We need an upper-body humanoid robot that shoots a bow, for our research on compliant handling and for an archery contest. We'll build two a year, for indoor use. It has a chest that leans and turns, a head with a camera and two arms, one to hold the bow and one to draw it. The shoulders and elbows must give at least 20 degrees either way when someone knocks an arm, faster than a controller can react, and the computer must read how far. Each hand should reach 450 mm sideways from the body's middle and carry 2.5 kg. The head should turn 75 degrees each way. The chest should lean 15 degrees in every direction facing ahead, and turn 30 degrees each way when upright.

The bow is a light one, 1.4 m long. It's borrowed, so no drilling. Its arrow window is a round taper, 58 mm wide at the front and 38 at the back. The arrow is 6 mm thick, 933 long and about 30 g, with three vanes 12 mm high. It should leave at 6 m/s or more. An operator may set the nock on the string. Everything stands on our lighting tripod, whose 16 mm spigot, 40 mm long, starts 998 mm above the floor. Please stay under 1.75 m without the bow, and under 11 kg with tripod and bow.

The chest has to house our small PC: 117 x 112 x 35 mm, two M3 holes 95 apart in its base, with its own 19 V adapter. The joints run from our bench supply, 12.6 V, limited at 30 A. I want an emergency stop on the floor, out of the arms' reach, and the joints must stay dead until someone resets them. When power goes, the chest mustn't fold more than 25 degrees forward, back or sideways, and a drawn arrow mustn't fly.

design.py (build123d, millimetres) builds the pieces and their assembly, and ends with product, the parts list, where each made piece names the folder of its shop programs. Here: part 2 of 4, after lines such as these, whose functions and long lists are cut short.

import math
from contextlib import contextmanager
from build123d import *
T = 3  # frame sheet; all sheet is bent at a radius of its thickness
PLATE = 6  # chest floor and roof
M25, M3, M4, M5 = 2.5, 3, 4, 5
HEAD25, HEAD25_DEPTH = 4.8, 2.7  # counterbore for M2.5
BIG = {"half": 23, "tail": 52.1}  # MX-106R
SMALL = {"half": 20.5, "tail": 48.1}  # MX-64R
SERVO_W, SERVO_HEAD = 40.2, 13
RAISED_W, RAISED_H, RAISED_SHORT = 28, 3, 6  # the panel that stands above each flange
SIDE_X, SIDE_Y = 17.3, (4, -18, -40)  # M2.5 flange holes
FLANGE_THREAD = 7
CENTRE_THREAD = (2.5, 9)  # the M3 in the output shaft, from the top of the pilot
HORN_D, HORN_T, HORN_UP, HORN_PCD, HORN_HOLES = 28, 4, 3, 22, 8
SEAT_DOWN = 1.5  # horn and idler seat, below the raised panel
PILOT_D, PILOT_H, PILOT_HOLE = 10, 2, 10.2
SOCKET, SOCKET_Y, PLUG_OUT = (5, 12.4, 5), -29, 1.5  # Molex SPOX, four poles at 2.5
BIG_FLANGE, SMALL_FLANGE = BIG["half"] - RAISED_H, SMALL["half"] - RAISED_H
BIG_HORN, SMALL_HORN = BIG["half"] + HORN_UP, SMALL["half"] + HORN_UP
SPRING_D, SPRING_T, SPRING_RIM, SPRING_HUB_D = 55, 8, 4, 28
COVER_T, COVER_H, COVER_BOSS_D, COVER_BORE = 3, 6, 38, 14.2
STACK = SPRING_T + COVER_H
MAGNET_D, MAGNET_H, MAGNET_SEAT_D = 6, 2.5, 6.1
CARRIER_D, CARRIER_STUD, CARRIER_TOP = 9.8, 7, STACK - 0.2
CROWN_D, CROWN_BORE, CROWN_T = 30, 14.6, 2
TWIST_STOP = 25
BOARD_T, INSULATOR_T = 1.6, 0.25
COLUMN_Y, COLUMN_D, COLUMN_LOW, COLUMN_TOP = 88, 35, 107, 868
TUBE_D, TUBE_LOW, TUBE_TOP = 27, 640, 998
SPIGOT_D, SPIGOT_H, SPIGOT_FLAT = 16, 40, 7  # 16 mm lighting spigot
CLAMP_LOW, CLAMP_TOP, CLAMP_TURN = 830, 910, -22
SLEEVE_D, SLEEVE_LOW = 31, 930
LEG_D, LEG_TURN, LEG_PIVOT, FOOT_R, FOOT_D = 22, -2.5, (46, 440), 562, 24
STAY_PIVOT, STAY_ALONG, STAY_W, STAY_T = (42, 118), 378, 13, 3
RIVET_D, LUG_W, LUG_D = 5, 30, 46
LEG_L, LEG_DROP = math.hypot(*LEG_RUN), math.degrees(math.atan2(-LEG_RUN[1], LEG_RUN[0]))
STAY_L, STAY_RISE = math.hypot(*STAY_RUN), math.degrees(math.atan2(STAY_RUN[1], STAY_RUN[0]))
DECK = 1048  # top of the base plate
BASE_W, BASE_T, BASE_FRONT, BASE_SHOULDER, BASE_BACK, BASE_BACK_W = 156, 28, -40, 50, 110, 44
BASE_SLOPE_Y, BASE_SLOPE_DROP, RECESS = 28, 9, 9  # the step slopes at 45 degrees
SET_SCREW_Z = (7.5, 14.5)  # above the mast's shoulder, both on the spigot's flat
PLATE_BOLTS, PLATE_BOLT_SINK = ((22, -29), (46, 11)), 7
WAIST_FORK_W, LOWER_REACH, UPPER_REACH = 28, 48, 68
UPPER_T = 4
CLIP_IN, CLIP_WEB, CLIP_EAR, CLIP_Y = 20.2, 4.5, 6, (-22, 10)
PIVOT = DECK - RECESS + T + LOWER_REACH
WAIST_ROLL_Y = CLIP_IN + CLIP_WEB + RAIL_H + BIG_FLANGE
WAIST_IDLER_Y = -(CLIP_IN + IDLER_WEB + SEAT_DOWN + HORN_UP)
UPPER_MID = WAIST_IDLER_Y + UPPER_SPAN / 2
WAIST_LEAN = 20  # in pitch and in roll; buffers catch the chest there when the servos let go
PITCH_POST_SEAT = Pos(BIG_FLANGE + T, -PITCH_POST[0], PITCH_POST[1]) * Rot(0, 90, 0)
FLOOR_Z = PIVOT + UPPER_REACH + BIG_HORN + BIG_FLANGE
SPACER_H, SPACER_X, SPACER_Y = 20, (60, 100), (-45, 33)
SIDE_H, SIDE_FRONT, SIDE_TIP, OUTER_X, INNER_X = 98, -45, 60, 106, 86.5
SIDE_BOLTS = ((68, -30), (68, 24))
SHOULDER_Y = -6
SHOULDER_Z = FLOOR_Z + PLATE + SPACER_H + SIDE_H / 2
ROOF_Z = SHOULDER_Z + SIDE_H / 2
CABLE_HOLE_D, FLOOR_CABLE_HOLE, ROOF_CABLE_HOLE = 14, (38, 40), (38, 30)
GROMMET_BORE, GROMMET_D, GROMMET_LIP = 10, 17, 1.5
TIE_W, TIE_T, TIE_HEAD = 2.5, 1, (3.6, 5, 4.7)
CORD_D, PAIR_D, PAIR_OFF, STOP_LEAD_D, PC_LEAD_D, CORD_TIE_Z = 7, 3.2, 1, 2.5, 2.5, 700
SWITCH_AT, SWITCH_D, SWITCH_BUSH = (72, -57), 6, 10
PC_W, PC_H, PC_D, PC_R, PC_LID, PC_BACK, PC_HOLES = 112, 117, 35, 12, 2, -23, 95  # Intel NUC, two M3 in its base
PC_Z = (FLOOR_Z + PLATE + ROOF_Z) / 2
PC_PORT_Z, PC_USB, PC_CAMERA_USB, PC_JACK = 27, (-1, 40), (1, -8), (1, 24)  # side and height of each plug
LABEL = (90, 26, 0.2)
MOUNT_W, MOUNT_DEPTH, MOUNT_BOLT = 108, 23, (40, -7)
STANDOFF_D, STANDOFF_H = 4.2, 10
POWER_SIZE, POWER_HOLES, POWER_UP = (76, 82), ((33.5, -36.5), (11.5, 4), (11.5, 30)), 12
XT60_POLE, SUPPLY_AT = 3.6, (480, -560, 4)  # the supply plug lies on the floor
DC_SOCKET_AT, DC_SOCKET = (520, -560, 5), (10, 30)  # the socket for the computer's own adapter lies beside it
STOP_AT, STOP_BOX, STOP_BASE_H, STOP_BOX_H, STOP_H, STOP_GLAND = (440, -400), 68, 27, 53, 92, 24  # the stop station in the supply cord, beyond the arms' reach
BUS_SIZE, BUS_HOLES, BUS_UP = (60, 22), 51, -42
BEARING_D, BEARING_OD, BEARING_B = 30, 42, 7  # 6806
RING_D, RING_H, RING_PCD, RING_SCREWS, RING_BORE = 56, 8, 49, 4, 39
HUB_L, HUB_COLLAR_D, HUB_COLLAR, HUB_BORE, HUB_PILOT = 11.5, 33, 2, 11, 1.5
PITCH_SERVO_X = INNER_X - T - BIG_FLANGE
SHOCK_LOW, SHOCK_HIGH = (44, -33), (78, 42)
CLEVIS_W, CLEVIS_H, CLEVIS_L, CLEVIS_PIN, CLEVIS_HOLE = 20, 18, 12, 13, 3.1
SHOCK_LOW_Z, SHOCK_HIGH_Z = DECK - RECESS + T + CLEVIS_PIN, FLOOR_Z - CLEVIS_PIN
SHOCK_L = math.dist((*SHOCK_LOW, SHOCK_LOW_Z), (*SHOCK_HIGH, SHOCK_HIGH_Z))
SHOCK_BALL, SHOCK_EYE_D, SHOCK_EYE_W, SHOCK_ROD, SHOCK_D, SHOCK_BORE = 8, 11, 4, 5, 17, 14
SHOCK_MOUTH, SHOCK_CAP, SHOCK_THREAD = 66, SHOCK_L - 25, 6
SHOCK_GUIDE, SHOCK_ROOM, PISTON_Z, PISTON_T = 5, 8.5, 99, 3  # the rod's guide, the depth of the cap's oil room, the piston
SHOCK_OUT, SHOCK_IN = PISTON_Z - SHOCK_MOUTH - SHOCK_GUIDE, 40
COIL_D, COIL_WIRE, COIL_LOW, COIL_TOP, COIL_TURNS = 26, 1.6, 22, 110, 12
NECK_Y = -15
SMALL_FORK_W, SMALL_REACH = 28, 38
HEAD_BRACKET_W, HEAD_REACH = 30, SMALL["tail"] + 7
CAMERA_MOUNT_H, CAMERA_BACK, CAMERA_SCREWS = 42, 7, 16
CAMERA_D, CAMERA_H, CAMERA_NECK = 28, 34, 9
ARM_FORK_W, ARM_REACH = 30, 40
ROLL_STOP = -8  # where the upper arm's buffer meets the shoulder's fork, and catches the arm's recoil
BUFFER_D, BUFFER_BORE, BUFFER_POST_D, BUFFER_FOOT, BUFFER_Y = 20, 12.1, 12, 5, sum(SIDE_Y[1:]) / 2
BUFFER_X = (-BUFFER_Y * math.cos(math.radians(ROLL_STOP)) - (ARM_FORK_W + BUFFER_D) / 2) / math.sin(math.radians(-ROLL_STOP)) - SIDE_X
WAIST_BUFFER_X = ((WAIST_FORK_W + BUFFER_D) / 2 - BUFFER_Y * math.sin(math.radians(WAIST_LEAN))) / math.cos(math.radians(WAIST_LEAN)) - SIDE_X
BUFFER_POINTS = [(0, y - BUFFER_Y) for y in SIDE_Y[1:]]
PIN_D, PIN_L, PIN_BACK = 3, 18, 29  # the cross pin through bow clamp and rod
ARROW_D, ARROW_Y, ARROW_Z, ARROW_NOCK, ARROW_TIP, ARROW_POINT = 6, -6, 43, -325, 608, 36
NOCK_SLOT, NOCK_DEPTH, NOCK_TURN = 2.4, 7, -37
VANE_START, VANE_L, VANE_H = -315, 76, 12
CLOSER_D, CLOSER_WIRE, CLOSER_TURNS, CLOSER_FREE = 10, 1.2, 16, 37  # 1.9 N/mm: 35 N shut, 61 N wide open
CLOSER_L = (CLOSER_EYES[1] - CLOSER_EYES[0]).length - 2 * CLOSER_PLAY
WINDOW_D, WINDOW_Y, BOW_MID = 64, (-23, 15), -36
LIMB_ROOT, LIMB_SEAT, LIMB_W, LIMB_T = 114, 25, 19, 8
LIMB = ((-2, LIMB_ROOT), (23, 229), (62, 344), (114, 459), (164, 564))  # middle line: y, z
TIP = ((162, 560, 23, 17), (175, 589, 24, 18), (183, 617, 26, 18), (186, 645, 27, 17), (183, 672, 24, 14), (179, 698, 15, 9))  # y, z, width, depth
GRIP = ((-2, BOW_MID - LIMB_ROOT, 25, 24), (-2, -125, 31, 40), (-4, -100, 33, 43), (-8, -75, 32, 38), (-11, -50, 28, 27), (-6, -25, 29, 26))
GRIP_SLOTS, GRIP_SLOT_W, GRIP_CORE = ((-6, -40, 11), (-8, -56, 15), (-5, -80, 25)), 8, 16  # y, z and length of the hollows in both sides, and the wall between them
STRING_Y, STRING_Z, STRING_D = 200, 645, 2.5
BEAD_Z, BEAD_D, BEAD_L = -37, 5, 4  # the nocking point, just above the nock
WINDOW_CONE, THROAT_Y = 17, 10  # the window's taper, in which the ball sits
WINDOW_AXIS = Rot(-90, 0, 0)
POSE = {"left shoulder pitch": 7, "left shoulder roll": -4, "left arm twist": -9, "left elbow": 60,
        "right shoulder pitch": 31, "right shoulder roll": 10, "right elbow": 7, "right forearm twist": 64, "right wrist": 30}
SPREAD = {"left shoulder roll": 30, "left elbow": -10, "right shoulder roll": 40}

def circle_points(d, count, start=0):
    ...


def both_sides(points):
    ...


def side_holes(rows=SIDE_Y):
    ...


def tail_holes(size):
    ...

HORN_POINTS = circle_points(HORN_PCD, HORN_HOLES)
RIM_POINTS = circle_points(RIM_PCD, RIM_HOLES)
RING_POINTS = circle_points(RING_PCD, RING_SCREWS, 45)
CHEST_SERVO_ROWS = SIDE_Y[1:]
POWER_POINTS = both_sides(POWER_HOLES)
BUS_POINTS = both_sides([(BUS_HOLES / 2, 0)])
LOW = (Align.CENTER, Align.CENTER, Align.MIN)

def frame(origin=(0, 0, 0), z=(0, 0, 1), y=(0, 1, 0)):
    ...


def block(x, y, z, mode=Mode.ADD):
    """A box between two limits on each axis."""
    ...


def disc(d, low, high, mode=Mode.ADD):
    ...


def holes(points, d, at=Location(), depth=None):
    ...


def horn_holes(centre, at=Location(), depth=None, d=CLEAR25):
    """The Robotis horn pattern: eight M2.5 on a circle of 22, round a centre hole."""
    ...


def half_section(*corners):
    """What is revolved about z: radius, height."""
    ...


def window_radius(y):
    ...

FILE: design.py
def make_camera_mount():
    with BuildPart() as mount:
        with BuildSketch():
            RectangleRounded(28, 28, 3)
        extrude(amount=7)
        for z, y, width, depth in ((7, 0, 28, 28), (10, 0, 32, 30), (CAMERA_MOUNT_H, CAMERA_BACK, 25, 14)):
            with BuildSketch(Plane.XY.offset(z)):
                with Locations((0, y)):
                    RectangleRounded(width, depth, 3)
        loft(ruled=True)
        holes([(0, -CAMERA_SCREWS / 2), (0, CAMERA_SCREWS / 2)], 2.3, depth=9)
        holes([(0, CAMERA_BACK)], M4 + 1, Pos(0, 0, CAMERA_MOUNT_H), 8)
    return mount.part


# Bought: servos and what comes with them
def servo_case(size):
    half, tail = size["half"], size["tail"]
    flange, side = half - RAISED_H, SERVO_W / 2
    with BuildPart() as case:
        block((-side, side), (-tail, SERVO_HEAD), (-flange, flange))
        chamfer(case.edges().filter_by(Axis.Z).group_by(Axis.Y)[-1], 4)
        chamfer(case.edges().filter_by(Axis.Z).group_by(Axis.Y)[0], 2)
        disc(2 * SERVO_HEAD - 1, SEAT_DOWN - half, half - SEAT_DOWN)
        block((-RAISED_W / 2, RAISED_W / 2), (RAISED_SHORT - tail, -HORN_D / 2 - 0.5), (-half, half))
        block((-9, 9), (-36, -19), (-half, 0.5 - half), Mode.SUBTRACT)  # cable cover
        for way in (-1, 1):
            x = way * side
            block((x, x - way * 0.6), (-20, 0), (9 - flange, flange - 9), Mode.SUBTRACT)  # label panel
            for z in (8 - flange, flange - 8):
                block((x, x - way * 0.4), (-tail, SERVO_HEAD), (z - 0.25, z + 0.25), Mode.SUBTRACT)  # seams of the three shells
            for z in (-flange, flange):
                for y in SIDE_Y[:2]:
                    block((x, way * RAISED_W / 2), (y - 18, y - 4), (z, z - math.copysign(4, z)), Mode.SUBTRACT)  # between the screw lugs
            with Locations((x - way * SOCKET[0] / 2, SOCKET_Y)):
                Box(*SOCKET, mode=Mode.SUBTRACT)
            holes(side_holes() + tail_holes(size), M25, Pos(0, 0, way * flange), FLANGE_THREAD)
        holes([(0, 0)], 8.1, Pos(0, 0, half), 10)
        holes([(0, 0)], M3, Pos(0, 0, -half), 7)
    return case.part


def servo_horn(size, centre_screw=True):
    top = size["half"] + HORN_UP
    with BuildPart() as horn:
        disc(8, size["half"] - 10, top)
        disc(HORN_D, top - HORN_T, top)
        disc(PILOT_D, top, top + PILOT_H)
        holes(HORN_POINTS, M25)
        if centre_screw:
            with BuildSketch(Plane.XY.offset(top + PILOT_H)):
                Circle(3.1)
                Circle(2.75, mode=Mode.SUBTRACT)
                RegularPolygon(1.25, 6, major_radius=False)
            extrude(amount=-1.5, mode=Mode.SUBTRACT)
        else:
            for d, depth in zip((3.2, M3), CENTRE_THREAD):
                holes([(0, 0)], d, Pos(0, 0, top + PILOT_H), depth)
    return horn.part


def make_idler():
    with BuildPart() as idler:
        disc(HORN_D, -HORN_T, 0)
        horn_holes(8.05, d=M25)
    return idler.part


def make_idler_cap():
    """The idler's pivot. z = 0 is the idler's outer face."""
    seat = -HORN_UP - SEAT_DOWN
    with BuildPart() as cap:
        disc(M3, seat - 4, seat)
        disc(8, seat, 0.1)
        disc(PILOT_D - 0.4, 0.1, T)
        with BuildSketch(Plane.XY.offset(T)):
            RegularPolygon(1.25, 6, major_radius=False)
        extrude(amount=-2, mode=Mode.SUBTRACT)
    return cap.part


def make_bus_plug():
    with BuildPart() as plug:
        block((-SOCKET[0], PLUG_OUT), (-SOCKET[1] / 2 - 0.02, SOCKET[1] / 2 + 0.02), (-SOCKET[2] / 2, SOCKET[2] / 2))
        block((0, PLUG_OUT), (-2, 2), (SOCKET[2] / 2, SOCKET[2] / 2 + 1))  # key
    return plug.part


def make_servo_socket():
    """The servo's second socket, which stays empty."""
    deep, long, wide = SOCKET
    with BuildPart() as socket:
        block((-deep, 0), (-long / 2, long / 2), (-wide / 2, wide / 2))
        block((1 - deep, 0), (0.7 - long / 2, long / 2 - 0.7), (0.7 - wide / 2, wide / 2 - 0.7), Mode.SUBTRACT)
        with Locations((-deep / 2, 0, 0)), GridLocations(1, 2.5, 1, 4):
            Box(deep - 1, 0.7, 0.7)
    return socket.part


def make_closing_spring():
    """An extension spring as fitted, from the wire of one eye at z = 0 to that of the other."""
    r, wire = (CLOSER_D - CLOSER_WIRE) / 2, CLOSER_WIRE / 2
    height = CLOSER_L - 4 * r
    with BuildPart() as spring:
        with BuildLine():
            path = Helix(height / CLOSER_TURNS, height, r, center=(0, 0, 2 * r))
        with BuildSketch(Plane(path @ 0, z_dir=path % 0)):
            Circle(wire)
        sweep(is_frenet=True)
        for eye, coil in ((r, 2 * r), (CLOSER_L - r, CLOSER_L - 2 * r)):
            with Locations(Pos(0, 0, eye) * Rot(90, 0, 0)):
                Torus(r, wire)
            block((r - 0.7, r + 0.7), (-0.7, 0.7), (eye, coil + math.copysign(0.7, coil - eye)))  # the wire's run from coil to eye
    return spring.part


def bearing_ring(size, outer):
    pitch, width, ball = (BEARING_D + size["od"]) / 2, size["width"], size["ball"]
    low, high = (pitch + 0.6 * ball, size["od"]) if outer else (BEARING_D, pitch - 0.6 * ball)
    with BuildPart() as ring:
        with BuildSketch(Plane.XZ) as section:
            with Locations(((low + high) / 4, width / 2)):
                Rectangle((high - low) / 2, width)
            chamfer(section.vertices(), ball / 10)
            with Locations((pitch / 2, width / 2)):
                Circle(ball * 0.52, mode=Mode.SUBTRACT)
        revolve(axis=Axis.Z)
    return ring.part


def bearing_balls(size):
    pitch, width, ball = (BEARING_D + size["od"]) / 2, size["width"], size["ball"]
    with BuildPart() as balls:
        disc(pitch + ball / 3, width / 2 - 0.2 * ball, width / 2 + 0.6 * ball)
        disc(pitch - ball / 3, 0, width, Mode.SUBTRACT)
        with Locations((0, 0, width / 2)), PolarLocations(pitch / 2, size["balls"]):
            Sphere(ball / 2)
    return balls.part


# Bought: a shock. z runs from the lower eye to the upper one
def shock_eye(z):
    with Locations(Pos(0, 0, z) * Rot(0, 90, 0) * Rot(0, 0, 90)):
        Cylinder(SHOCK_EYE_D / 2, SHOCK_EYE_W)
        Sphere(SHOCK_BALL / 2 + 0.03, mode=Mode.SUBTRACT)


def make_shock_ball():
    with BuildPart() as ball:
        Sphere(SHOCK_BALL / 2)
        Cylinder(2.1, CLEVIS_W - 2 * T)
        Hole(1.55)
    return ball.part


def make_shock_rod_end():
    seat = COIL_D / 2
    with BuildPart() as end:
        revolve(half_section((0, 4.5), (1.8, 4.5), (3.5, 12), (5, 14), (seat, COIL_LOW - 3), (seat, COIL_LOW), (seat - 3, COIL_LOW), (seat - 3, COIL_LOW + 3),
                             (SHOCK_ROD / 2, COIL_LOW + 3), (SHOCK_ROD / 2, 14), (0, 14)))
        shock_eye(0)
    return end.part


def make_shock_rod():
    with BuildPart() as rod:
        disc(SHOCK_ROD, 14, PISTON_Z)
        disc(SHOCK_BORE - 0.1, PISTON_Z, PISTON_Z + PISTON_T)
        holes(circle_points(9, 4), 1.3)  # oil passes the piston here
    return rod.part


def make_shock_body():
    with BuildPart() as body:
        revolve(half_section((SHOCK_ROD / 2 + 0.03, SHOCK_MOUTH), (6, SHOCK_MOUTH), (SHOCK_D / 2, SHOCK_MOUTH + 4), (SHOCK_D / 2, SHOCK_CAP + SHOCK_THREAD),
                             (SHOCK_BORE / 2, SHOCK_CAP + SHOCK_THREAD), (SHOCK_BORE / 2, SHOCK_MOUTH + SHOCK_GUIDE), (SHOCK_ROD / 2 + 0.03, SHOCK_MOUTH + SHOCK_GUIDE)))
    return body.part


def make_shock_cap():
    with BuildPart() as cap:
        revolve(half_section((SHOCK_D / 2, SHOCK_CAP), (10, SHOCK_CAP), (10, SHOCK_CAP + 8.5), (4, SHOCK_CAP + 11.5), (1.8, SHOCK_L - 4.5), (0, SHOCK_L - 4.5),
                             (0, SHOCK_CAP + SHOCK_ROOM), (SHOCK_BORE / 2, SHOCK_CAP + SHOCK_ROOM), (SHOCK_BORE / 2, SHOCK_CAP + SHOCK_THREAD), (SHOCK_D / 2, SHOCK_CAP + SHOCK_THREAD)))
        shock_eye(SHOCK_L)
    return cap.part


def make_shock_seat():
    with BuildPart() as seat:
        disc(COIL_D - 1, COIL_TOP, COIL_TOP + 7)
        disc(COIL_D - 6, COIL_TOP - 3, COIL_TOP)
        disc(SHOCK_D, 0, SHOCK_L, Mode.SUBTRACT)
    return seat.part


def make_shock_collar():
    with BuildPart() as collar:
        disc(COIL_D - 3, COIL_TOP + 7, COIL_TOP + 14)
        holes(circle_points(COIL_D - 2, 12), 2.5)
        holes([(0, 0)], SHOCK_D, Pos(0, 0, COIL_TOP), 20)
    return collar.part


def make_shock_spring():
    height = COIL_TOP - COIL_LOW - COIL_WIRE
    with BuildPart() as coil:
        with BuildLine():
            path = Helix(height / COIL_TURNS, height, (COIL_D - COIL_WIRE) / 2, center=(0, 0, COIL_WIRE / 2))
        with BuildSketch(Plane(path @ 0, z_dir=path % 0)):
            Circle(COIL_WIRE / 2)
        sweep(is_frenet=True)
    return coil.part


# Bought: the tripod. z is its column
def tube(d, wall, low, high):
    with BuildPart() as length:
        disc(d, low, high)
        disc(d - 2 * wall, low, high, Mode.SUBTRACT)
    return length.part


def make_tripod_mast():
    with BuildPart() as mast:
        disc(TUBE_D, TUBE_LOW, TUBE_TOP)
        disc(TUBE_D - 2, TUBE_LOW, TUBE_TOP - 20, Mode.SUBTRACT)
        disc(SPIGOT_D, TUBE_TOP, TUBE_TOP + SPIGOT_H)
        chamfer(mast.edges().sort_by(Axis.Z)[-1], 1)
        block((-SPIGOT_D, SPIGOT_D), (SPIGOT_FLAT, SPIGOT_D), (TUBE_TOP + 4, TUBE_TOP + 18), Mode.SUBTRACT)
    return mast.part


def make_tripod_sleeve():
    with BuildPart() as sleeve:
        disc(SLEEVE_D - 1, SLEEVE_LOW, TUBE_TOP)
        for z in (SLEEVE_LOW, TUBE_TOP - 2):
            disc(SLEEVE_D + 3, z, z + 2)
        block((0, SLEEVE_D / 2 + 2), (-4, 4), (SLEEVE_LOW, SLEEVE_LOW + 38))
        disc(TUBE_D, SLEEVE_LOW, TUBE_TOP, Mode.SUBTRACT)
    return sleeve.part


def make_tripod_clamp():
    with BuildPart() as clamp:
        disc(COLUMN_D + 5, CLAMP_LOW, COLUMN_TOP + 3)
        disc(COLUMN_D, COLUMN_TOP, CLAMP_TOP)
        for z in (CLAMP_LOW, CLAMP_TOP - 2):
            disc(COLUMN_D + 7, z, z + 2)
        block((0, 24), (-8, 8), (CLAMP_LOW, CLAMP_TOP))
        with Locations(Pos(0, 0, CLAMP_LOW + 18) * Rot(0, 90, 0)):
            disc(12, 0, 33)
        fillet(clamp.edges().sort_by(Axis.X)[-1], 3)
        with BuildSketch(Plane.XZ.offset(-6)) as lever:
            Polygon(*[(x, CLAMP_TOP - z) for x, z in ((20, 12), (20, 25), (34, 25), (44, 30), (57, 31), (57, 29), (50, 25), (44, 13))], align=None)
            fillet(lever.vertices().sort_by(Axis.X)[2:6], 4)
        extrude(amount=12, dir=(0, -1, 0))
        disc(COLUMN_D, CLAMP_LOW, COLUMN_TOP, Mode.SUBTRACT)
        disc(TUBE_D, CLAMP_LOW, CLAMP_TOP, Mode.SUBTRACT)
    return clamp.part


def make_tripod_collar():
    r, z = LEG_PIVOT
    with BuildPart() as collar:
        disc(LUG_D, z - 10, z + 19)
        with PolarLocations(0, 3):
            block((0, r + 8), (-LUG_W / 2, LUG_W / 2), (z - 10, z + 19))
            block((r - 15, r + 8), (-LEG_D / 2, LEG_D / 2), (z - 10, z + 16), Mode.SUBTRACT)
            holes([(r, z)], RIVET_D, Rot(90, 0, 0), LUG_W / 2 + 1)
        with Locations(Rot(0, 0, -60) * Pos(0, 0, z) * Rot(0, 90, 0)):  # clamping knob
            disc(12, 0, 40)
            disc(18, 38, 52)
            with Locations((0, -9, 46), (0, 9, 46)):
                Cylinder(7, 12)  # its two wings
        disc(COLUMN_D, z - 10, z + 19, Mode.SUBTRACT)
    return collar.part


def make_tripod_hub():
    r, z = STAY_PIVOT
    with BuildPart() as hub:
        disc(LUG_D - 2, COLUMN_LOW - 3, z + 16)
        with PolarLocations(0, 3):
            block((0, r + 8), (-LEG_D / 2, LEG_D / 2), (z - 9, z + 12))
            holes([(r, z)], RIVET_D, Rot(90, 0, 0), LUG_W / 2)
        disc(COLUMN_D, COLUMN_LOW, z + 16, Mode.SUBTRACT)
    return hub.part


def make_tripod_leg():
    with BuildPart() as leg:
        add(tube(LEG_D, 1, -8, LEG_L))
        holes([(0, 0), (0, STAY_ALONG)], RIVET_D, Rot(90, 0, 0))
    return leg.part


def make_tripod_foot():
    with BuildPart() as foot:
        Sphere(FOOT_D / 2)
        disc(FOOT_D, -28, 0)
        disc(LEG_D, -28, 0, Mode.SUBTRACT)
    return foot.part


def make_tripod_stay():
    with BuildPart() as stay:
        with BuildSketch():
            with Locations((STAY_L / 2, 0)):
                SlotCenterToCenter(STAY_L, STAY_W)
        extrude(amount=STAY_T / 2, both=True)
        holes([(0, 0), (STAY_L, 0)], RIVET_D)
    return stay.part


def tripod_rivet(grip):
    with BuildPart() as rivet:
        Cylinder(4.5, grip + 3)
        Cylinder(4.5, grip, mode=Mode.SUBTRACT)
        Cylinder(RIVET_D / 2, grip)
    return rivet.part


# Bought: bow and arrow
def smooth_loft(rows):
    """Through rounded sections, one a row: y, z, width, depth."""
    with BuildPart() as body:
        for y, z, width, depth in rows:
            with BuildSketch(Plane.XY.offset(z)):
                with Locations((0, y)):
                    RectangleRounded(width, depth, 0.35 * min(width, depth))
        loft()
    return body.part


def make_bow_riser():
    front, back = WINDOW_Y
    top, bottom = BOW_MID + LIMB_ROOT, BOW_MID - LIMB_ROOT
    with BuildPart() as riser:
        for z, width, depth in ((20, 33, 30), (top, 27, 24)):
            with BuildSketch(Plane.XY.offset(z)):
                with Locations((0, LIMB[0][0])):
                    RectangleRounded(width, depth, 3)
        loft()
        add(smooth_loft(GRIP))
        for side in (-1, 1):
            with BuildSketch(Plane.YZ.offset(side * GRIP_CORE / 2)):
                for y, z, length in GRIP_SLOTS:
                    with Locations((y, z)):
                        SlotOverall(length, GRIP_SLOT_W, rotation=90)
            extrude(amount=side * GRIP_CORE, mode=Mode.SUBTRACT)
        with Locations(WINDOW_AXIS):
            disc(WINDOW_D, front, back)
        block((-5, 5), (front, front + 8), (WINDOW_D / 2 - 2, WINDOW_D / 2 + 3))  # the sight's nub
        holes([(0, -WINDOW_D / 2 - 0.5)], 2, WINDOW_AXIS * Pos(0, 0, front), 3)
        mouth, throat = window_radius(front), window_radius(THROAT_Y)
        revolve(half_section((0, front - 5), (mouth, front - 5), (mouth, front), (throat, THROAT_Y), (throat, back + 5), (0, back + 5)).rotate(Axis.X, -90),
                axis=Axis.Y, mode=Mode.SUBTRACT)
        with Locations((0, LIMB[0][0], top), (0, LIMB[0][0], bottom)):
            Box(LIMB_W, LIMB_T, 2 * LIMB_SEAT, mode=Mode.SUBTRACT)
    return riser.part


def make_bow_limb():
    with BuildPart() as limb:
        with BuildSketch(Plane.YZ):
            with BuildLine():
                ends = []
                for side in (-LIMB_T / 2, LIMB_T / 2):
                    curve = Spline(*[(y + side, z) for y, z in LIMB], tangents=((0, 1), (0.48, 1)))
                    ends.append((curve @ 0, curve @ 1))
                (root_a, tip_a), (root_b, tip_b) = ends
                Polyline(root_a, root_a - (0, LIMB_SEAT), root_b - (0, LIMB_SEAT), root_b)
                Polyline(tip_a, tip_a + (9, 20), tip_b + (9, 20), tip_b)
            make_face()
        extrude(amount=LIMB_W / 2, both=True)
        with BuildSketch(Plane.XZ):
            half = [(LIMB_W / 2, 0), (LIMB_W / 2, LIMB[1][1]), (7, TIP[1][1])]
            Polygon(*half, *[(-x, z) for x, z in reversed(half)], align=None)
        extrude(amount=2 * STRING_Y, both=True, mode=Mode.INTERSECT)
    return limb.part


def make_bow_tip():
    limb = make_bow_limb()
    with BuildPart() as tip:
        add(smooth_loft(TIP))
        with Locations(Pos(0, TIP[-1][0] - 1, TIP[-1][1] + 5)):  # the knob that keeps the string's loop
            Sphere(11)
        add(limb, mode=Mode.SUBTRACT)
    return tip.part


def make_nocking_point():
    with BuildPart() as bead:
        disc(BEAD_D, 0, BEAD_L)
        Hole(STRING_D / 2)
    return bead.part


def make_arrow_shaft():
    with BuildPart() as shaft:
        disc(ARROW_D, ARROW_NOCK, ARROW_TIP - ARROW_POINT)
        with Locations(Rot(0, 0, NOCK_TURN)):
            block((-NOCK_SLOT / 2, NOCK_SLOT / 2), (-ARROW_D, ARROW_D), (ARROW_NOCK, ARROW_NOCK + NOCK_DEPTH), Mode.SUBTRACT)
    return shaft.part


def make_arrow_point():
    with BuildPart() as point:
        revolve(half_section((0, -ARROW_POINT), (ARROW_D / 2, -ARROW_POINT), (ARROW_D / 2, -9), (2.2, -3), (0.4, 0), (0, 0)))
    return point.part


def make_arrow_vane():
    root = ARROW_D / 2
    with BuildPart() as vane:
        with BuildSketch(Plane.XZ):
            with BuildLine():
                Spline((root, 0), (root + 0.8 * VANE_H, 8), (root + VANE_H, 22), (root + 0.65 * VANE_H, 52), (root, VANE_L))
                Line((root, VANE_L), (root, 0))
            make_face()
        extrude(amount=0.4, both=True)
    return vane.part


# Bought: computer, camera, switches and plugs
def make_computer_case():
    """z = 0 is its base; the ports lie on the two sides."""
    with BuildPart() as case:
        with BuildSketch():
            RectangleRounded(PC_W, PC_H, PC_R)
        extrude(amount=PC_D - 0.5)
        with BuildSketch(Plane.XY.offset(PC_D - PC_LID)):
            RectangleRounded(PC_W - 3, PC_H - 3, PC_R - 1.5)
        extrude(amount=PC_LID, mode=Mode.SUBTRACT)
        holes([(0, -PC_HOLES / 2), (0, PC_HOLES / 2)], M3, depth=7)
        for side, y in (PC_USB, PC_CAMERA_USB, (-1, 20), (1, -28)):
            with Locations((side * PC_W / 2, y, PC_PORT_Z)):
                Box(18, 12, 4.5, mode=Mode.SUBTRACT)
        holes([(-PC_PORT_Z, PC_JACK[1])], 5.5, Pos(PC_W / 2, 0) * Rot(0, 90, 0), 9)
        with Locations((PC_W / 2, 0, 10)), GridLocations(1, 6, 1, 12):
            Box(4, 3, 8, mode=Mode.SUBTRACT)  # vents
        with Locations((-PC_W / 2, -29, 14)), GridLocations(1, 4, 1, 8):
            Box(4, 2, 12, mode=Mode.SUBTRACT)
        with BuildSketch(Plane.XY.offset(3)):  # the base's seam
            Rectangle(PC_W, PC_H)
            RectangleRounded(PC_W - 1, PC_H - 1, PC_R - 0.5, mode=Mode.SUBTRACT)
        extrude(amount=0.5, mode=Mode.SUBTRACT)
    return case.part


def make_computer_lid():
    with BuildPart() as lid:
        with BuildSketch(Plane.XY.offset(PC_D - PC_LID)):
            RectangleRounded(PC_W - 3, PC_H - 3, PC_R - 1.5)
        extrude(amount=PC_LID)
        with BuildSketch(Plane.XY.offset(PC_D)):
            with Locations((-31, 40)):  # power button
                Circle(5)
                Circle(4.3, mode=Mode.SUBTRACT)
            with Locations((-19, 40)):  # drive lamp
                Circle(1.2)
        extrude(amount=-0.6, mode=Mode.SUBTRACT)
    return lid.part


def make_name_label():
    with BuildPart() as label:
        Box(*LABEL, align=LOW)
    return label.part


def make_usb_plug():
    with BuildPart() as plug:
        block((0, 22), (-8, 8), (-4, 4))
        fillet(plug.edges().filter_by(Axis.Z).group_by(Axis.X)[-1], 5)
        block((-9, 0), (-6.02, 6.02), (-2.25, 2.25))
    return plug.part


def make_power_plug():
    with BuildPart() as plug:
        disc(5.53, -9, 0)
        disc(9, 0, 20)
    return plug.part


def make_supply_plug():
    """An XT60, keyed by its two chamfers."""
    with BuildPart() as plug:
        block((-8, 8), (-4, 4), (-24, 0))
        chamfer(plug.edges().filter_by(Axis.Z).group_by(Axis.X)[-1], 2.5)
        holes(both_sides([(XT60_POLE, 0)]), 3.5, Pos(0, 0, -24), 8)
    return plug.part


def make_computer_socket():
    """In line, for the 5.5 x 2.5 plug of the computer's adapter."""
    d, length = DC_SOCKET
    with BuildPart() as socket:
        disc(d, -length, 0)
        chamfer(socket.edges().sort_by(Axis.Z)[-1], 2.5)
        disc(5.6, -length, 10 - length, Mode.SUBTRACT)
        disc(2.45, 2 - length, 10 - length)
    return socket.part


def make_stop_box():
    """With a cable gland at each end."""
    with BuildPart() as box:
        with BuildSketch():
            RectangleRounded(STOP_BOX, STOP_BOX, 5)
        extrude(amount=STOP_BOX_H)
        fillet(box.edges().group_by(Axis.Z)[-1], 2)
        with BuildSketch(Plane.XY.offset(STOP_BASE_H)):  # the lid's seam
            Rectangle(STOP_BOX, STOP_BOX)
            RectangleRounded(STOP_BOX - 1, STOP_BOX - 1, 4.5, mode=Mode.SUBTRACT)
        extrude(amount=0.5, mode=Mode.SUBTRACT)
        with Locations(Pos(0, 0, STOP_BASE_H / 2) * Rot(90, 0, 0)):
            Cylinder(11, STOP_BOX + 2 * STOP_GLAND)
        disc(29.5, STOP_BOX_H, STOP_BOX_H + 11)
    return box.part


def make_stop_button():
    with BuildPart() as button:
        disc(40, STOP_H - 19, STOP_H)
        fillet(button.edges().group_by(Axis.Z)[-1], 9)
        disc(18, STOP_BOX_H + 11, STOP_H - 19)
    return button.part


def make_grommet():
    with BuildPart() as grommet:
        disc(CABLE_HOLE_D, 0, PLATE)
        with Locations((0, 0, -GROMMET_LIP)):
            Cone(CABLE_HOLE_D / 2 - 0.5, CABLE_HOLE_D / 2 + 0.6, GROMMET_LIP, align=LOW)  # snaps through the plate
        disc(GROMMET_D, PLATE, PLATE + GROMMET_LIP)
        Hole(GROMMET_BORE / 2)
        block((-0.1, 0.1), (-GROMMET_D, 0), (-GROMMET_LIP, PLATE + GROMMET_LIP), Mode.SUBTRACT)  # split, to go round a lead
    return grommet.part


def cable_tie(d, beside):
    """Drawn tight round two things that lie side by side along y, with its tail cut off."""
    apart, lean = (d + beside) / 2, math.degrees(math.asin((d - beside) / (d + beside)))
    outlines = []
    for grow in (TIE_T, 0):
        with BuildSketch() as outline:
            with BuildLine():
                large = CenterArc((0, 0), d / 2 + grow, 180 - lean, 180 + 2 * lean)
                small = CenterArc((0, apart), beside / 2 + grow, lean, 180 - 2 * lean)
                Line(large @ 1, small @ 0)
                Line(small @ 1, large @ 0)
            make_face()
        outlines.append(outline.sketch)
    with BuildPart() as tie:
        extrude(outlines[0], amount=TIE_W, dir=(0, 0, 1))
        with Locations((0, (d + TIE_HEAD[0]) / 2 + beside, 0)):
            Box(TIE_HEAD[1], TIE_HEAD[0], TIE_HEAD[2], align=LOW)
        extrude(outlines[1], amount=TIE_HEAD[2], dir=(0, 0, 1), mode=Mode.SUBTRACT)
    return tie.part

def make_camera():
    """A barrel on a ball stem, with the lens toward -y."""
    middle = frame((0, 0, CAMERA_NECK + CAMERA_H / 2), z=(0, -1, 0), y=(0, 0, 1))
    with BuildPart() as camera:
        disc(CAMERA_D, CAMERA_NECK, CAMERA_NECK + CAMERA_H)
        fillet(camera.edges().filter_by(GeomType.CIRCLE), 2)
        for z in (CAMERA_NECK + 7, CAMERA_NECK + CAMERA_H - 7):  # seams of the end caps
            with BuildSketch(Plane.XY.offset(z)):
                Circle(CAMERA_D / 2)
                Circle(CAMERA_D / 2 - 0.5, mode=Mode.SUBTRACT)
            extrude(amount=0.3, both=True, mode=Mode.SUBTRACT)
        with Locations(middle * Rot(0, 90, 0)):
            Cylinder(7, CAMERA_D + 1)  # a round boss on each side
        disc(M4, -6, 0)
        disc(8, 0, 2)
        with Locations((0, 0, 5.5)):
            Sphere(4.5)
        with Locations(middle):
            disc(26, 0, 17)
            disc(17, 17, 22)
            disc(11, 20, 22, Mode.SUBTRACT)
        holes(circle_points(17.6, 16), 1.4, middle * Pos(0, 0, 22), 4)  # the focusing ring's flutes
        with Locations(middle * Pos(0, 0, 17.5)), PolarLocations(10.75, 6):
            Sphere(1.6)  # lamps
    return camera.part


def make_camera_lens():
    with BuildPart() as lens:
        disc(11, 20, 21)
    return lens.part


def make_toggle_switch():
    with BuildPart() as switch:
        block((-6.5, 6.5), (-4, 4), (-10, 0))
        disc(SWITCH_D, 0, SWITCH_BUSH)
        with Locations((-2.4, 0, -12), (2.4, 0, -12)):
            Box(0.8, 2, 4)
    return switch.part


def make_toggle_boot():
    with BuildPart() as boot:
        with BuildSketch():
            RegularPolygon(5.5, 6, major_radius=False)
        extrude(amount=5)
        with Locations(Pos(0, 0, 4) * Rot(0, 22, 0)):
            Cone(3.8, 1.8, 15, align=LOW)
        disc(SWITCH_D, 0, 4.6, Mode.SUBTRACT)
    return boot.part


# Bought: fasteners. Machine screws without a lock nut go in with medium thread locker
def screw(d, length, head_d, head_h, key, edge=0.25):
    with BuildPart() as part:
        revolve(half_section((0, -length), (d / 2 - 0.3, -length), (d / 2, 0.3 - length), (d / 2, 0), (head_d / 2, 0), (head_d / 2, head_h - edge), (head_d / 2 - edge, head_h), (0, head_h)))
        with BuildSketch(Plane.XY.offset(head_h)):
            RegularPolygon(key / 2, 6, major_radius=False)
        extrude(amount=-0.55 * head_h, mode=Mode.SUBTRACT)
    return part.part


def cap_screw(d, length):
    return screw(d, length, *{M25: (4.5, 2.5, 2), M3: (5.5, 3, 2.5), M4: (7, 4, 3), M5: (8.5, 5, 4)}[d])


def countersunk_screw(d, length, head_d, key):
    with BuildPart() as part:
        revolve(half_section((0, -length), (d / 2 - 0.3, -length), (d / 2, 0.3 - length), (d / 2, (d - head_d) / 2), (head_d / 2, 0), (0, 0)))
        with BuildSketch():
            RegularPolygon(key / 2, 6, major_radius=False)
        extrude(amount=-0.4 * d, mode=Mode.SUBTRACT)
    return part.part


def tapping_screw(d, length, head_d, head_h):
    with BuildPart() as part:
        revolve(half_section((0, -length), (0.2, -length), (d / 2, 0.8 * d - length), (d / 2, 0), (head_d / 2, 0), (head_d / 2, 0.58 * head_h), (head_d / 3, head_h), (0, head_h)))
        with Locations((0, 0, head_h)), PolarLocations(0, 2, angular_range=180):
            Box(0.5 * head_d, 0.13 * head_d, head_h, mode=Mode.SUBTRACT)
    return part.part


def nut(d, flats, height, collar=0):
    with BuildPart() as part:
        with BuildSketch():
            RegularPolygon(flats / 2, 6, major_radius=False)
        extrude(amount=height)
        if collar:
            disc(flats - 0.4, height, height + collar)
        Hole(d / 2)
    return part.part


def make_set_screw():
    with BuildPart() as part:
        disc(M5, -8, 0)
        chamfer(part.edges().sort_by(Axis.Z)[0], 0.6)
        with BuildSketch():
            RegularPolygon(1.25, 6, major_radius=False)
        extrude(amount=-3, mode=Mode.SUBTRACT)
    return part.part


def make_cross_pin():
    with BuildPart() as pin:
        disc(PIN_D, 0, PIN_L)
        chamfer(pin.edges().filter_by(GeomType.CIRCLE), 0.3)
    return pin.part


def make_magnet():
    with BuildPart() as magnet:
        disc(MAGNET_D, 0, MAGNET_H)
    return magnet.part


# Where each copy sits, on which body, and in which step it goes in
places, bodies, frames = {}, {"stand": []}, {}
joins, joints, drives, loops, springs, stops, benches = [], [], [], [], [], [], [[]]
FLIP = Rot(0, 180, 0)


def spot(at, x=0, y=0, z=0):
    return [round(v, 4) for v in (at * Pos(x, y, z)).position]


def way(at, x=0, y=0, z=0):
    return [round(v, 6) for v in (at * Pos(x, y, z)).position - at.position]


def copies(piece, body, *spots):
    known = places.setdefault(piece, [])
    names = [f"{piece}-{len(known) + k + 1}" for k in range(len(spots))]
    known.extend(spots)
    bodies.setdefault(body, []).extend(names)
    return names


def put(names, at, travel=30, side=(0, 0, 1)):
    benches[-1].append({"put": names, "from": way(at, *side), "travel": travel})


def fit(piece, body, at, travel=30, side=(0, 0, 1)):
    names = copies(piece, body, at)
    put(names, at, travel, side)
    return names[0]


def screws(piece, body, at, points):
    """Fasteners whose heads bear on the plane z = 0 of at."""
    names = copies(piece, body, *[at * Pos(x, y) for x, y in points])
    put(names, at, 40 if piece in LONG_SCREWS else 14)
    return names


@contextmanager
def bench(name, at, travel, side=(0, 0, 1), first=None):
    """What is built aside and then goes in as one."""
    benches.append([])
    yield
    steps = benches.pop()
    move = {"path": [way(at, *first), way(at, *(travel * v for v in side))]} if first else {"from": way(at, *side), "travel": travel}
    benches[-1] += [{"group": name, "steps": steps}, {"put": ["@" + name], **move}]


def servo(joint, size, at, out, case_body, horn_body, side, horn="horn", **how):
    """A servo with its case at at and its horn at out, and the plug of its lead on that side."""
    kind = "MX-106" if size is BIG else "MX-64"
    used, spare = (at * Rot(0, 90 - 90 * k, 0) * Pos(SERVO_W / 2, SOCKET_Y) for k in (side, -side))
    pair = copies(kind + " case", case_body, at) + copies(f"{kind} {horn}", horn_body, out)
    benches[-1].append({"put": pair + copies(kind + " socket", case_body, spare), **(how or {"from": way(at, z=1), "travel": 30})})
    joins.append([fit("Bus plug", case_body, used, 8, (1, 0, 0)), pair[0], "press"])
    frames[joint] = (case_body, used)
    drives.append({"joint": joint, "by": pair, **RATINGS[kind]})


def hinge(name, on, moves, at, sense, low, high, **more):
    now = POSE.get(name, 0)
    joints.append({"name": name, "type": "hinge", "on": on, "moves": moves, "at": spot(at), "axis": way(at, z=sense), "range": [low - now, high - now], **more})


def into_fork(out):
    """The horn's boss drops into its cheek once the servo is between the two."""
    return {"path": [way(out, z=-PILOT_H - 0.2), way(out, y=-45)]}


def idler(size, at, out, case_body, horn_body, side=(1, 0, 0), cheek=T, screw_piece=None):
    back = FLIP * Pos(0, 0, size["half"] + HORN_UP)
    put(copies("Idler", horn_body, out * back), at, 45, side)
    fit("Idler cap", case_body, at * back, 14)
    screws(screw_piece or HORN_SCREW[cheek], horn_body, out * back * Pos(0, 0, cheek), HORN_POINTS)


def horn_screws(size, out, body, cheek=T, screw_piece=None):
    screws(screw_piece or HORN_SCREW[cheek], body, out * Pos(0, 0, size["half"] + HORN_UP + cheek), HORN_POINTS)


def flange_screws(size, at, body, points, faces=(Location(), FLIP)):
    for face in faces:
        screws("Screw M2.5x8", body, at * face * Pos(0, 0, size["half"]), points)


def elastic(joint, out, link, cover="Spring cover", carrier="Magnet carrier", extra=0):
    """Magnet, spring and cover on an MX-106's horn. The hub turns with the horn, the rim and the cover with the link."""
    horn, seat = joint + " horn", out * Pos(0, 0, BIG_HORN)
    stem = fit(carrier, horn, seat, 12)
    joins.append([fit("Magnet", horn, seat * Pos(0, 0, CARRIER_TOP + extra - MAGNET_H), 6), stem, "glue"])
    with bench(joint + " spring", seat, 30):
        spring = fit("Torsion spring", link, seat)
        crown = fit("Stop crown", horn, seat, 14)
        joins.append([crown, spring, "press"])
    screws("Crown screw", horn, seat * Pos(0, 0, SPRING_T + CROWN_T), HORN_POINTS)
    lid = fit(cover, link, seat * Pos(0, 0, SPRING_T), 20)
    screws("Rim screw", link, seat * Pos(0, 0, SPRING_T + COVER_T), RIM_POINTS)
    stops.extend({"joint": joint + " spring", "at": end, "between": [crown, lid]} for end in (-TWIST_STOP, TWIST_STOP))
    frames[joint + " spring"] = spring


def elastic_hinge(name, on, moves, at, sense, low, high, **more):
    """Servo and spring in series: the link's angle is the sum of the two."""
    horn, case_first = name + " horn", frames[name][0] == on
    if case_first:
        hinge(name, on, horn, at, sense, low, high, **more)
    hinge(name + " spring", *((horn, moves) if case_first else (on, horn)), at, sense, -TWIST_STOP, TWIST_STOP, flexes=frames[name + " spring"], holds_by="load", after=SPREAD)
    if not case_first:
        hinge(name, horn, moves, at, sense, low, high, **more)


def sensor(joint, out, body, turn, screw_piece="Screw M2.5x8", extra=0):
    """The spring's board, outside the link plate; the same screws hold both."""
    at = out * Pos(0, 0, BIG_HORN + STACK + extra + T + INSULATOR_T) * Rot(0, 0, turn)
    fit("Board insulator", body, at * Pos(0, 0, -INSULATOR_T), 10)
    fit("Left sensor board" if joint.startswith("left") else "Sensor board", body, at, 10)
    screws(screw_piece, body, at * Pos(0, 0, BOARD_T), HORN_POINTS)
    frames[joint + " board"] = (body, at)


def roll_stop(piece, reach, face, body, side):
    """A stop on one flange of a servo. Gives its buffer."""
    seat = face * Pos(side * SIDE_X, BUFFER_Y, BIG_FLANGE) * Rot(0, 0, 90 - 90 * side)
    stop = fit(piece, body, seat, 10)
    screws("Screw M2.5x8", body, seat * Pos(0, 0, BUFFER_FOOT - HEAD25_DEPTH), BUFFER_POINTS)
    buffer = fit("Roll buffer", body, seat * Pos(reach, 0, BUFFER_FOOT), 10)
    joins.append([buffer, stop, "glue"])
    return buffer


def elastic_in_fork(joint, fork_at, angle, fork_body, case_body, board_turn, side, buffered=False):
    out = fork_at * Pos(0, 0, -STACK / 2)
    at = out * Rot(0, 0, angle)
    with bench(joint, out, 50, (0, -1, 0)):
        servo(joint, BIG, at, out, case_body, joint + " horn", side, "open horn")
        elastic(joint, out, fork_body)
        if buffered:
            roll_stop("Roll stop", BUFFER_X, at * FLIP, case_body, side)
    idler(BIG, at, out, case_body, fork_body, (-math.copysign(1, angle), 0, 0))
    sensor(joint, out, fork_body, board_turn)
    return at


def grommets(z, hole):
    put(copies("Grommet", "chest", *[Pos(x, y, z) for x, y in both_sides([hole])]), Location(), 12)


def build_stand():
    column, names = Pos(0, COLUMN_Y), []
    for piece in ("Tripod column", "Tripod mast"):
        names += copies(piece, "stand", column)
    for piece, turn in (("Tripod clamp", CLAMP_TURN), ("Tripod sleeve", CLAMP_TURN), ("Tripod collar", LEG_TURN), ("Tripod hub", LEG_TURN)):
        names += copies(piece, "stand", column * Rot(0, 0, turn))
    for turn in (0, 120, 240):
        spoke_at = column * Rot(0, 0, LEG_TURN + turn)
        leg = spoke_at * Pos(LEG_PIVOT[0], 0, LEG_PIVOT[1]) * Rot(0, 90 + LEG_DROP, 0)
        stay = spoke_at * Pos(STAY_PIVOT[0], 0, STAY_PIVOT[1]) * Rot(0, -STAY_RISE, 0) * Rot(90, 0, 0)
        names += copies("Tripod leg", "stand", leg) + copies("Tripod foot", "stand", leg * Pos(0, 0, LEG_L))
        names += copies("Tripod stay", "stand", *[stay * Pos(0, 0, side * (LEG_D + STAY_T) / 2) for side in (-1, 1)])
        names += copies("Leg rivet", "stand", leg * Rot(90, 0, 0)) + copies("Stay rivet", "stand", stay, stay * Pos(STAY_L, 0))
    put(names, column)
    put(copies("Foot saddle", "stand", *[column * Rot(0, 0, LEG_TURN + turn) * Pos(FOOT_R, 0, 0) for turn in (0, 120, 240)]), column, 40)  # screwed to the floor
    benches[-1].append({"put": copies("Column tie", "stand", column * Pos(0, 0, CORD_TIE_Z)), "in_place": "tied"})
    joins.append(["Column tie-1", "Tripod column-1", "tie"])
    frames["supply"], frames["stop"] = ("stand", frame(SUPPLY_AT, z=(0, 1, 0), y=(0, 0, 1))), ("stand", Pos(*STOP_AT))
    frames["computer supply"] = ("stand", frame(DC_SOCKET_AT, z=(0, 1, 0), y=(0, 0, 1)))
    fit("Supply plug", *frames["supply"], 20, (0, 1, 0))
    fit("Computer socket", *frames["computer supply"], 20, (0, 1, 0))
    put(copies("Stop box", *frames["stop"]) + copies("Stop button", *frames["stop"]), Location())
    deck, socket = Pos(0, 0, DECK), column * Pos(0, 0, TUBE_TOP)
    with bench("base", deck, 50):
        base = fit("Base plate", "stand", deck)
        joins.append([fit("Socket liner", "stand", socket, 45, (0, 0, -1)), base, "glue"])
    screws("Set screw", "stand", socket * frame((0, SPIGOT_FLAT + 8, 0), z=(0, 1, 0), y=(0, 0, 1)), [(0, z) for z in SET_SCREW_Z])
    put(copies("Lock nut M4", "stand", *[deck * Pos(x, y, -RECESS) * FLIP for x, y in both_sides([SHOCK_LOW])]), deck, 20)
    fit("Waist plate", "stand", deck * Pos(0, 0, -RECESS))
    top = deck * Pos(0, 0, T - RECESS)
    put(copies("Shock clevis", "stand", *[top * Pos(x, y) for x, y in both_sides([SHOCK_LOW])]), top)
    screws("Screw M4x12", "stand", top * Pos(0, 0, T), both_sides([SHOCK_LOW]))
    fit("Lower waist fork", "stand", frame((0, 0, PIVOT), z=(-1, 0, 0), y=(0, 0, -1)), 30, (0, -1, 0))
    screws("Screw M2.5x6", "stand", top * Pos(0, 0, T), HORN_POINTS)
    under = deck * Pos(0, 0, -BASE_T) * FLIP
    screws("Washer M4", "stand", under * Pos(0, 0, -PLATE_BOLT_SINK), both_sides(PLATE_BOLTS))
    screws("Screw M4x16", "stand", under * Pos(0, 0, 1 - PLATE_BOLT_SINK), both_sides(PLATE_BOLTS))
    fit("Washer M5", "stand", under, 10)
    screws("Screw M5x35", "stand", under * Pos(0, 0, 1), [(0, 0)])
    fit("Lock nut M5", "stand", top * Pos(0, 0, T), 14)


def build_waist():
    pitch = frame((0, 0, PIVOT), z=(-1, 0, 0), y=(0, 0, -1))
    servo("waist pitch", BIG, pitch, pitch, "waist block", "stand", -1, **into_fork(pitch))
    idler(BIG, pitch, pitch, "waist block", "stand", screw_piece="Cheek screw")  # button heads, which the shocks' coils pass
    horn_screws(BIG, pitch, "stand", screw_piece="Cheek screw")
    hinge("waist pitch", "stand", "waist block", pitch, -1, -WAIST_LEAN, WAIST_LEAN)
    fit("Waist clip", "waist block", frame((0, -CLIP_IN, PIVOT), z=(0, -1, 0), y=(0, 0, -1)))
    roll = frame((0, WAIST_ROLL_Y, PIVOT), z=(0, 1, 0), y=(0, 0, -1))
    with bench("roll servo", roll, 30):
        servo("waist roll", BIG, roll, roll, "waist block", "waist fork", 1)
        coupler = roll * Pos(0, 0, CLIP_IN - WAIST_ROLL_Y)
        post = fit("Waist coupler", "waist block", coupler, 20, (0, 0, -1))
        screws("Screw M2.5x10", "waist block", coupler * Pos(0, 0, HEAD25_DEPTH) * FLIP, side_holes(SIDE_Y[:2]))
        for side in (-1, 1):
            buffer = roll_stop("Waist stop", WAIST_BUFFER_X, roll, "waist block", side)
            stops.append({"joint": "waist roll", "at": side * WAIST_LEAN, "between": ["Upper waist fork-1", buffer]})
    flange_screws(BIG, pitch, "waist block", side_holes(SIDE_Y[:2]))
    buffer = fit("Pitch buffer", "waist block", coupler * PITCH_POST_SEAT, 10)
    joins.append([buffer, post, "glue"])
    stops.extend({"joint": "waist pitch", "at": end, "between": [buffer, "Lower waist fork-1"]} for end in (-WAIST_LEAN, WAIST_LEAN))
    upper = frame((0, UPPER_MID, PIVOT), z=(0, 1, 0), y=(0, 0, 1))
    yaw = frame((0, 0, PIVOT + UPPER_REACH + BIG_HORN), z=(0, 0, -1), y=(0, -1, 0))
    with bench("yaw servo", upper, 90, (0, 1, 0), first=(0, 0, PILOT_H + 0.2)):
        servo("waist yaw", BIG, yaw, yaw, "chest", "waist fork", 1)
        fit("Upper waist fork", "waist fork", upper, 20, (0, -1, 0))
        horn_screws(BIG, yaw, "waist fork", UPPER_T)
    front = roll * Pos(0, 0, WAIST_IDLER_Y + BIG_HORN - WAIST_ROLL_Y)
    idler(BIG, front, front, "waist block", "waist fork", cheek=UPPER_T)
    horn_screws(BIG, roll, "waist fork", UPPER_T)
    hinge("waist roll", "waist block", "waist fork", roll, 1, -WAIST_LEAN, WAIST_LEAN)
    # The controller trades turn against lean, so that the shocks' coils stay off the lower fork: upright, they brush it from 35
    hinge("waist yaw", "waist fork", "chest", yaw, -1, -45, 45)
    with bench("floor", Location(), 30):
        fit("Chest floor", "chest", Pos(0, 0, FLOOR_Z))
        grommets(FLOOR_Z, FLOOR_CABLE_HOLE)
        stop = Pos(-FLOOR_CABLE_HOLE[0], FLOOR_CABLE_HOLE[1] - PAIR_OFF, FLOOR_Z + PLATE + GROMMET_LIP)  # a pull on the supply pair ends on the grommet
        fit("Cable tie", "chest", stop * Rot(0, 0, 90) * Pos(0, -PAIR_D / 2), 10)
    screws("Screw M2.5x12", "chest", yaw * FLIP * Pos(0, 0, BIG_FLANGE + PLATE), side_holes(CHEST_SERVO_ROWS) + tail_holes(BIG))


def build_shoulder(name, side):
    """The pitch drive, between the two nested sides of the chest. Gives the shoulder fork's place."""
    joint, body = name + " shoulder pitch", name + " shoulder"
    at = frame((side * PITCH_SERVO_X, SHOULDER_Y, SHOULDER_Z), z=(side, 0, 0), y=(0, -1, 0))
    out = at * Rot(0, 0, -side * POSE[joint])
    channel = frame((0, SHOULDER_Y, SHOULDER_Z), z=(0, 0, side), y=(side, 0, 0))
    fork_at = out * frame((0, 0, BIG_HORN + STACK + HUB_L + ARM_REACH), z=(0, 1, 0), y=(0, 0, -1))
    fit("Chest spacer", "chest", Pos(0, 0, FLOOR_Z + PLATE + SPACER_H / 2) * Rot(0, 90 - 90 * side, 0), 20, (0, 0, side))
    with bench(body, Location(), 40):
        servo(joint, BIG, at, out, "chest", joint + " horn", side, "open horn")
        fit("Inner chest side", "chest", channel, 40, (0, 1, 0))
        flange_screws(BIG, at, "chest", side_holes() + tail_holes(BIG), [Location()])
        elastic(joint, out, body, carrier="Long magnet carrier", extra=HUB_L)
        fit("Outer chest side", "chest", channel, 60, (0, 1, 0))
        wall = at * Pos(0, 0, OUTER_X - PITCH_SERVO_X)
        race = copies("Bearing outer ring", "chest", wall) + copies("Bearing balls", "chest", wall) + copies("Bearing inner ring", body, wall)
        with bench(body + " bearing", wall, 20):  # pressed on the bench, each ring with a backing of its own
            ring = fit("Bearing ring", "chest", wall)
            put(race, wall, 12, (0, 0, -1))
            hub = fit("Shoulder hub", body, out * Pos(0, 0, BIG_HORN + STACK), 20)
            washer = fit("Hub washer", body, out * Pos(0, 0, BIG_HORN + STACK), 10, (0, 0, -1))
        joins.extend([[race[0], ring, "press"], [race[2], hub, "press"], [washer, hub, "glue"]])
        screws("Screw M2.5x8", "chest", wall * Pos(0, 0, RING_H - T), RING_POINTS)  # tightened where the hub's pilot has centred the ring
        fit("Arm fork", body, fork_at, 20, (0, -1, 0))
        sensor(joint, out, body, -90 * side, "Screw M2.5x20", HUB_L)
    screws("Screw M3x35", "chest", Pos(0, 0, FLOOR_Z) * FLIP, [(-side * x, y) for x, y in SIDE_BOLTS])
    elastic_hinge(joint, "chest", body, at, -side, -90, 90)
    return fork_at


def build_computer():
    mount = Pos(0, 0, PC_Z)
    case = frame((0, PC_BACK, PC_Z), z=(0, -1, 0), y=(0, 0, 1))
    with bench("computer", case, 90):
        plate = fit("Computer mount", "chest", mount)
        boards = []
        for piece, up, points in (("Power board", POWER_UP, POWER_POINTS), ("Bus board", BUS_UP, BUS_POINTS)):
            foot = case * FLIP * Pos(0, up)
            posts = copies("Standoff", "chest", *[foot * Pos(x, y) for x, y in points])
            put(posts, foot, 14, (0, 0, -1))
            joins.extend([post, plate, "press"] for post in posts)
            boards.append((piece, foot * Pos(0, 0, STANDOFF_H), points))
        box = copies("Computer case", "chest", case) + copies("Computer lid", "chest", case)
        put(box, case)
        screws("Screw M3x8", "chest", case * FLIP * Pos(0, 0, T), [(0, -PC_HOLES / 2), (0, PC_HOLES / 2)])
        for piece, at, points in boards:
            fit(piece, "chest", at)
            screws("Screw M3x8", "chest", at * Pos(0, 0, BOARD_T), points)
            frames[piece] = ("chest", at)
        joins.append([fit("Name label", "chest", case * Pos(0, 0, PC_D), 5), box[1], "glue"])
        for side, y in (PC_USB, PC_CAMERA_USB):
            joins.append([fit("USB plug", "chest", case * Pos(side * PC_W / 2, y, PC_PORT_Z) * Rot(0, 0, 90 - 90 * side), 12, (1, 0, 0)), box[0], "press"])
        joins.append([fit("Power plug", "chest", case * Pos(PC_W / 2, PC_JACK[1], PC_PORT_Z) * Rot(0, 90, 0), 12), box[0], "press"])
    screws("Screw M3x10", "chest", Pos(0, 0, FLOOR_Z) * FLIP, both_sides([MOUNT_BOLT]))
    frames["computer"] = ("chest", case)


def build_head():
    roof = Pos(0, 0, ROOF_Z)
    pan = frame((0, NECK_Y, ROOF_Z + PLATE + SMALL_FLANGE), y=(0, -1, 0))
    with bench("roof", roof, 30):
        fit("Chest roof", "chest", roof)
        grommets(ROOF_Z, ROOF_CABLE_HOLE)
        servo("neck pan", SMALL, pan, pan, "chest", "neck", 1)
        screws("Screw M2.5x12", "chest", pan * FLIP * Pos(0, 0, SMALL_FLANGE + PLATE), side_holes(CHEST_SERVO_ROWS) + tail_holes(SMALL))
        for piece, (x, y) in zip(("Toggle switch", "Reset switch"), both_sides([SWITCH_AT])):
            fit(piece, "chest", roof * Pos(x, y), 16, (0, 0, -1))
            fit("Toggle boot", "chest", roof * Pos(x, y, PLATE), 10)
    screws("Screw M3x12", "chest", roof * Pos(0, 0, PLATE), both_sides(SIDE_BOLTS))
    screws("Screw M3x10", "chest", roof * Pos(0, 0, PLATE), both_sides([MOUNT_BOLT]))
    tilt = frame((0, NECK_Y, ROOF_Z + PLATE + SMALL_FLANGE + SMALL_HORN + SMALL_REACH), z=(-1, 0, 0), y=(0, 0, -1))
    fit("Small fork", "neck", tilt, 20, (0, -1, 0))
    horn_screws(SMALL, pan, "neck")
    servo("neck tilt", SMALL, tilt, tilt, "head", "neck", 1, **into_fork(tilt))
    idler(SMALL, tilt, tilt, "head", "neck")
    horn_screws(SMALL, tilt, "neck")
    hinge("neck pan", "chest", "neck", pan, 1, -90, 90)
    hinge("neck tilt", "neck", "head", tilt, -1, -45, 45)
    crown = tilt * frame((0, -HEAD_REACH, 0), z=(0, -1, 0), y=(1, 0, 0))
    stem = crown * Pos(0, CAMERA_BACK, CAMERA_MOUNT_H)
    with bench("camera mount", crown, 20):
        fit("Head bracket", "head", tilt)
        mount = fit("Camera mount", "head", crown)
        screws("Mount screw", "head", crown * FLIP * Pos(0, 0, T), [(0, -CAMERA_SCREWS / 2), (0, CAMERA_SCREWS / 2)])
        joins.append([fit("Insert M4", "head", stem, 10), mount, "press"])  # melted in
    flange_screws(SMALL, tilt, "head", tail_holes(SMALL))
    put(copies("Camera", "head", stem) + copies("Camera lens", "head", stem * frame((0, 0, CAMERA_NECK + CAMERA_H / 2), z=(0, -1, 0), y=(0, 0, 1))), stem, 12)
    joins.append(["Camera lens-1", "Camera-1", "glue"])
    frames["camera"] = ("head", stem)


def build_shock(name, side):
    low = Vector(side * SHOCK_LOW[0], SHOCK_LOW[1], SHOCK_LOW_Z)
    high = Vector(side * SHOCK_HIGH[0], SHOCK_HIGH[1], SHOCK_HIGH_Z)
    along = (high - low).normalized()
    at = frame(low, z=along, y=along.cross(Vector(1, 0, 0)).normalized())
    rod, body = name + " shock rod", name + " shock body"
    clevis = Pos(high.X, high.Y, FLOOR_Z) * FLIP
    fit("Shock clevis", "chest", clevis, 20)
    screws("Screw M4x8", "chest", clevis * Pos(0, 0, T), [(0, 0)])
    pins = [("stand", Pos(low) * Rot(0, 90 * side, 0)), ("chest", Pos(high) * Rot(0, 90 * side, 0))]
    names = [copies("Shock ball", owner, pin)[0] for owner, pin in pins]
    names += [copies(piece, rod, at)[0] for piece in ("Shock rod end", "Shock rod")]
    names += [copies(piece, body, at)[0] for piece in ("Shock body", "Shock cap", "Shock seat", "Shock collar")]
    coil = copies("Shock spring", rod, at * Pos(0, 0, COIL_LOW))
    put(names + coil, Location(), 110, (0, -1, 0))
    for owner, pin in pins:
        screws("Screw M3x25", owner, pin * Pos(0, 0, CLEVIS_W / 2), [(0, 0)])
        fit("Lock nut M3", owner, pin * FLIP * Pos(0, 0, CLEVIS_W / 2), 8)
    joints.append({"name": name + " shock eye", "type": "ball", "on": "stand", "moves": rod, "at": spot(at), "axis": way(at, z=1), "range": [-20, 20]})
    # The rod also turns in the body, so the two eyes never bind
    joints.append({"name": name + " shock", "type": "slide", "on": rod, "moves": body, "at": spot(at, z=PISTON_Z), "axis": way(at, z=1), "range": [-SHOCK_IN, SHOCK_OUT]})
    loops.append({"between": [body, "chest"], "type": "ball", "at": list(high), "axis": [1, 0, 0]})
    springs.append({"copy": coil[0], "from": [rod, spot(at, z=COIL_LOW)], "to": [body, spot(at, z=COIL_TOP)]})


def build_shoulder_roll(name, side, fork_at):
    joint = name + " shoulder roll"
    at = elastic_in_fork(joint, fork_at, side * (POSE[joint] - 90), name + " shoulder", name + " upper arm", 180 if side > 0 else 90, side, buffered=True)
    # The arm ends on its buffer; the servo goes further only by winding the spring
    elastic_hinge(joint, name + " shoulder", name + " upper arm", at, side, ROLL_STOP - TWIST_STOP, 90, after={joint + " spring": TWIST_STOP})
    return at
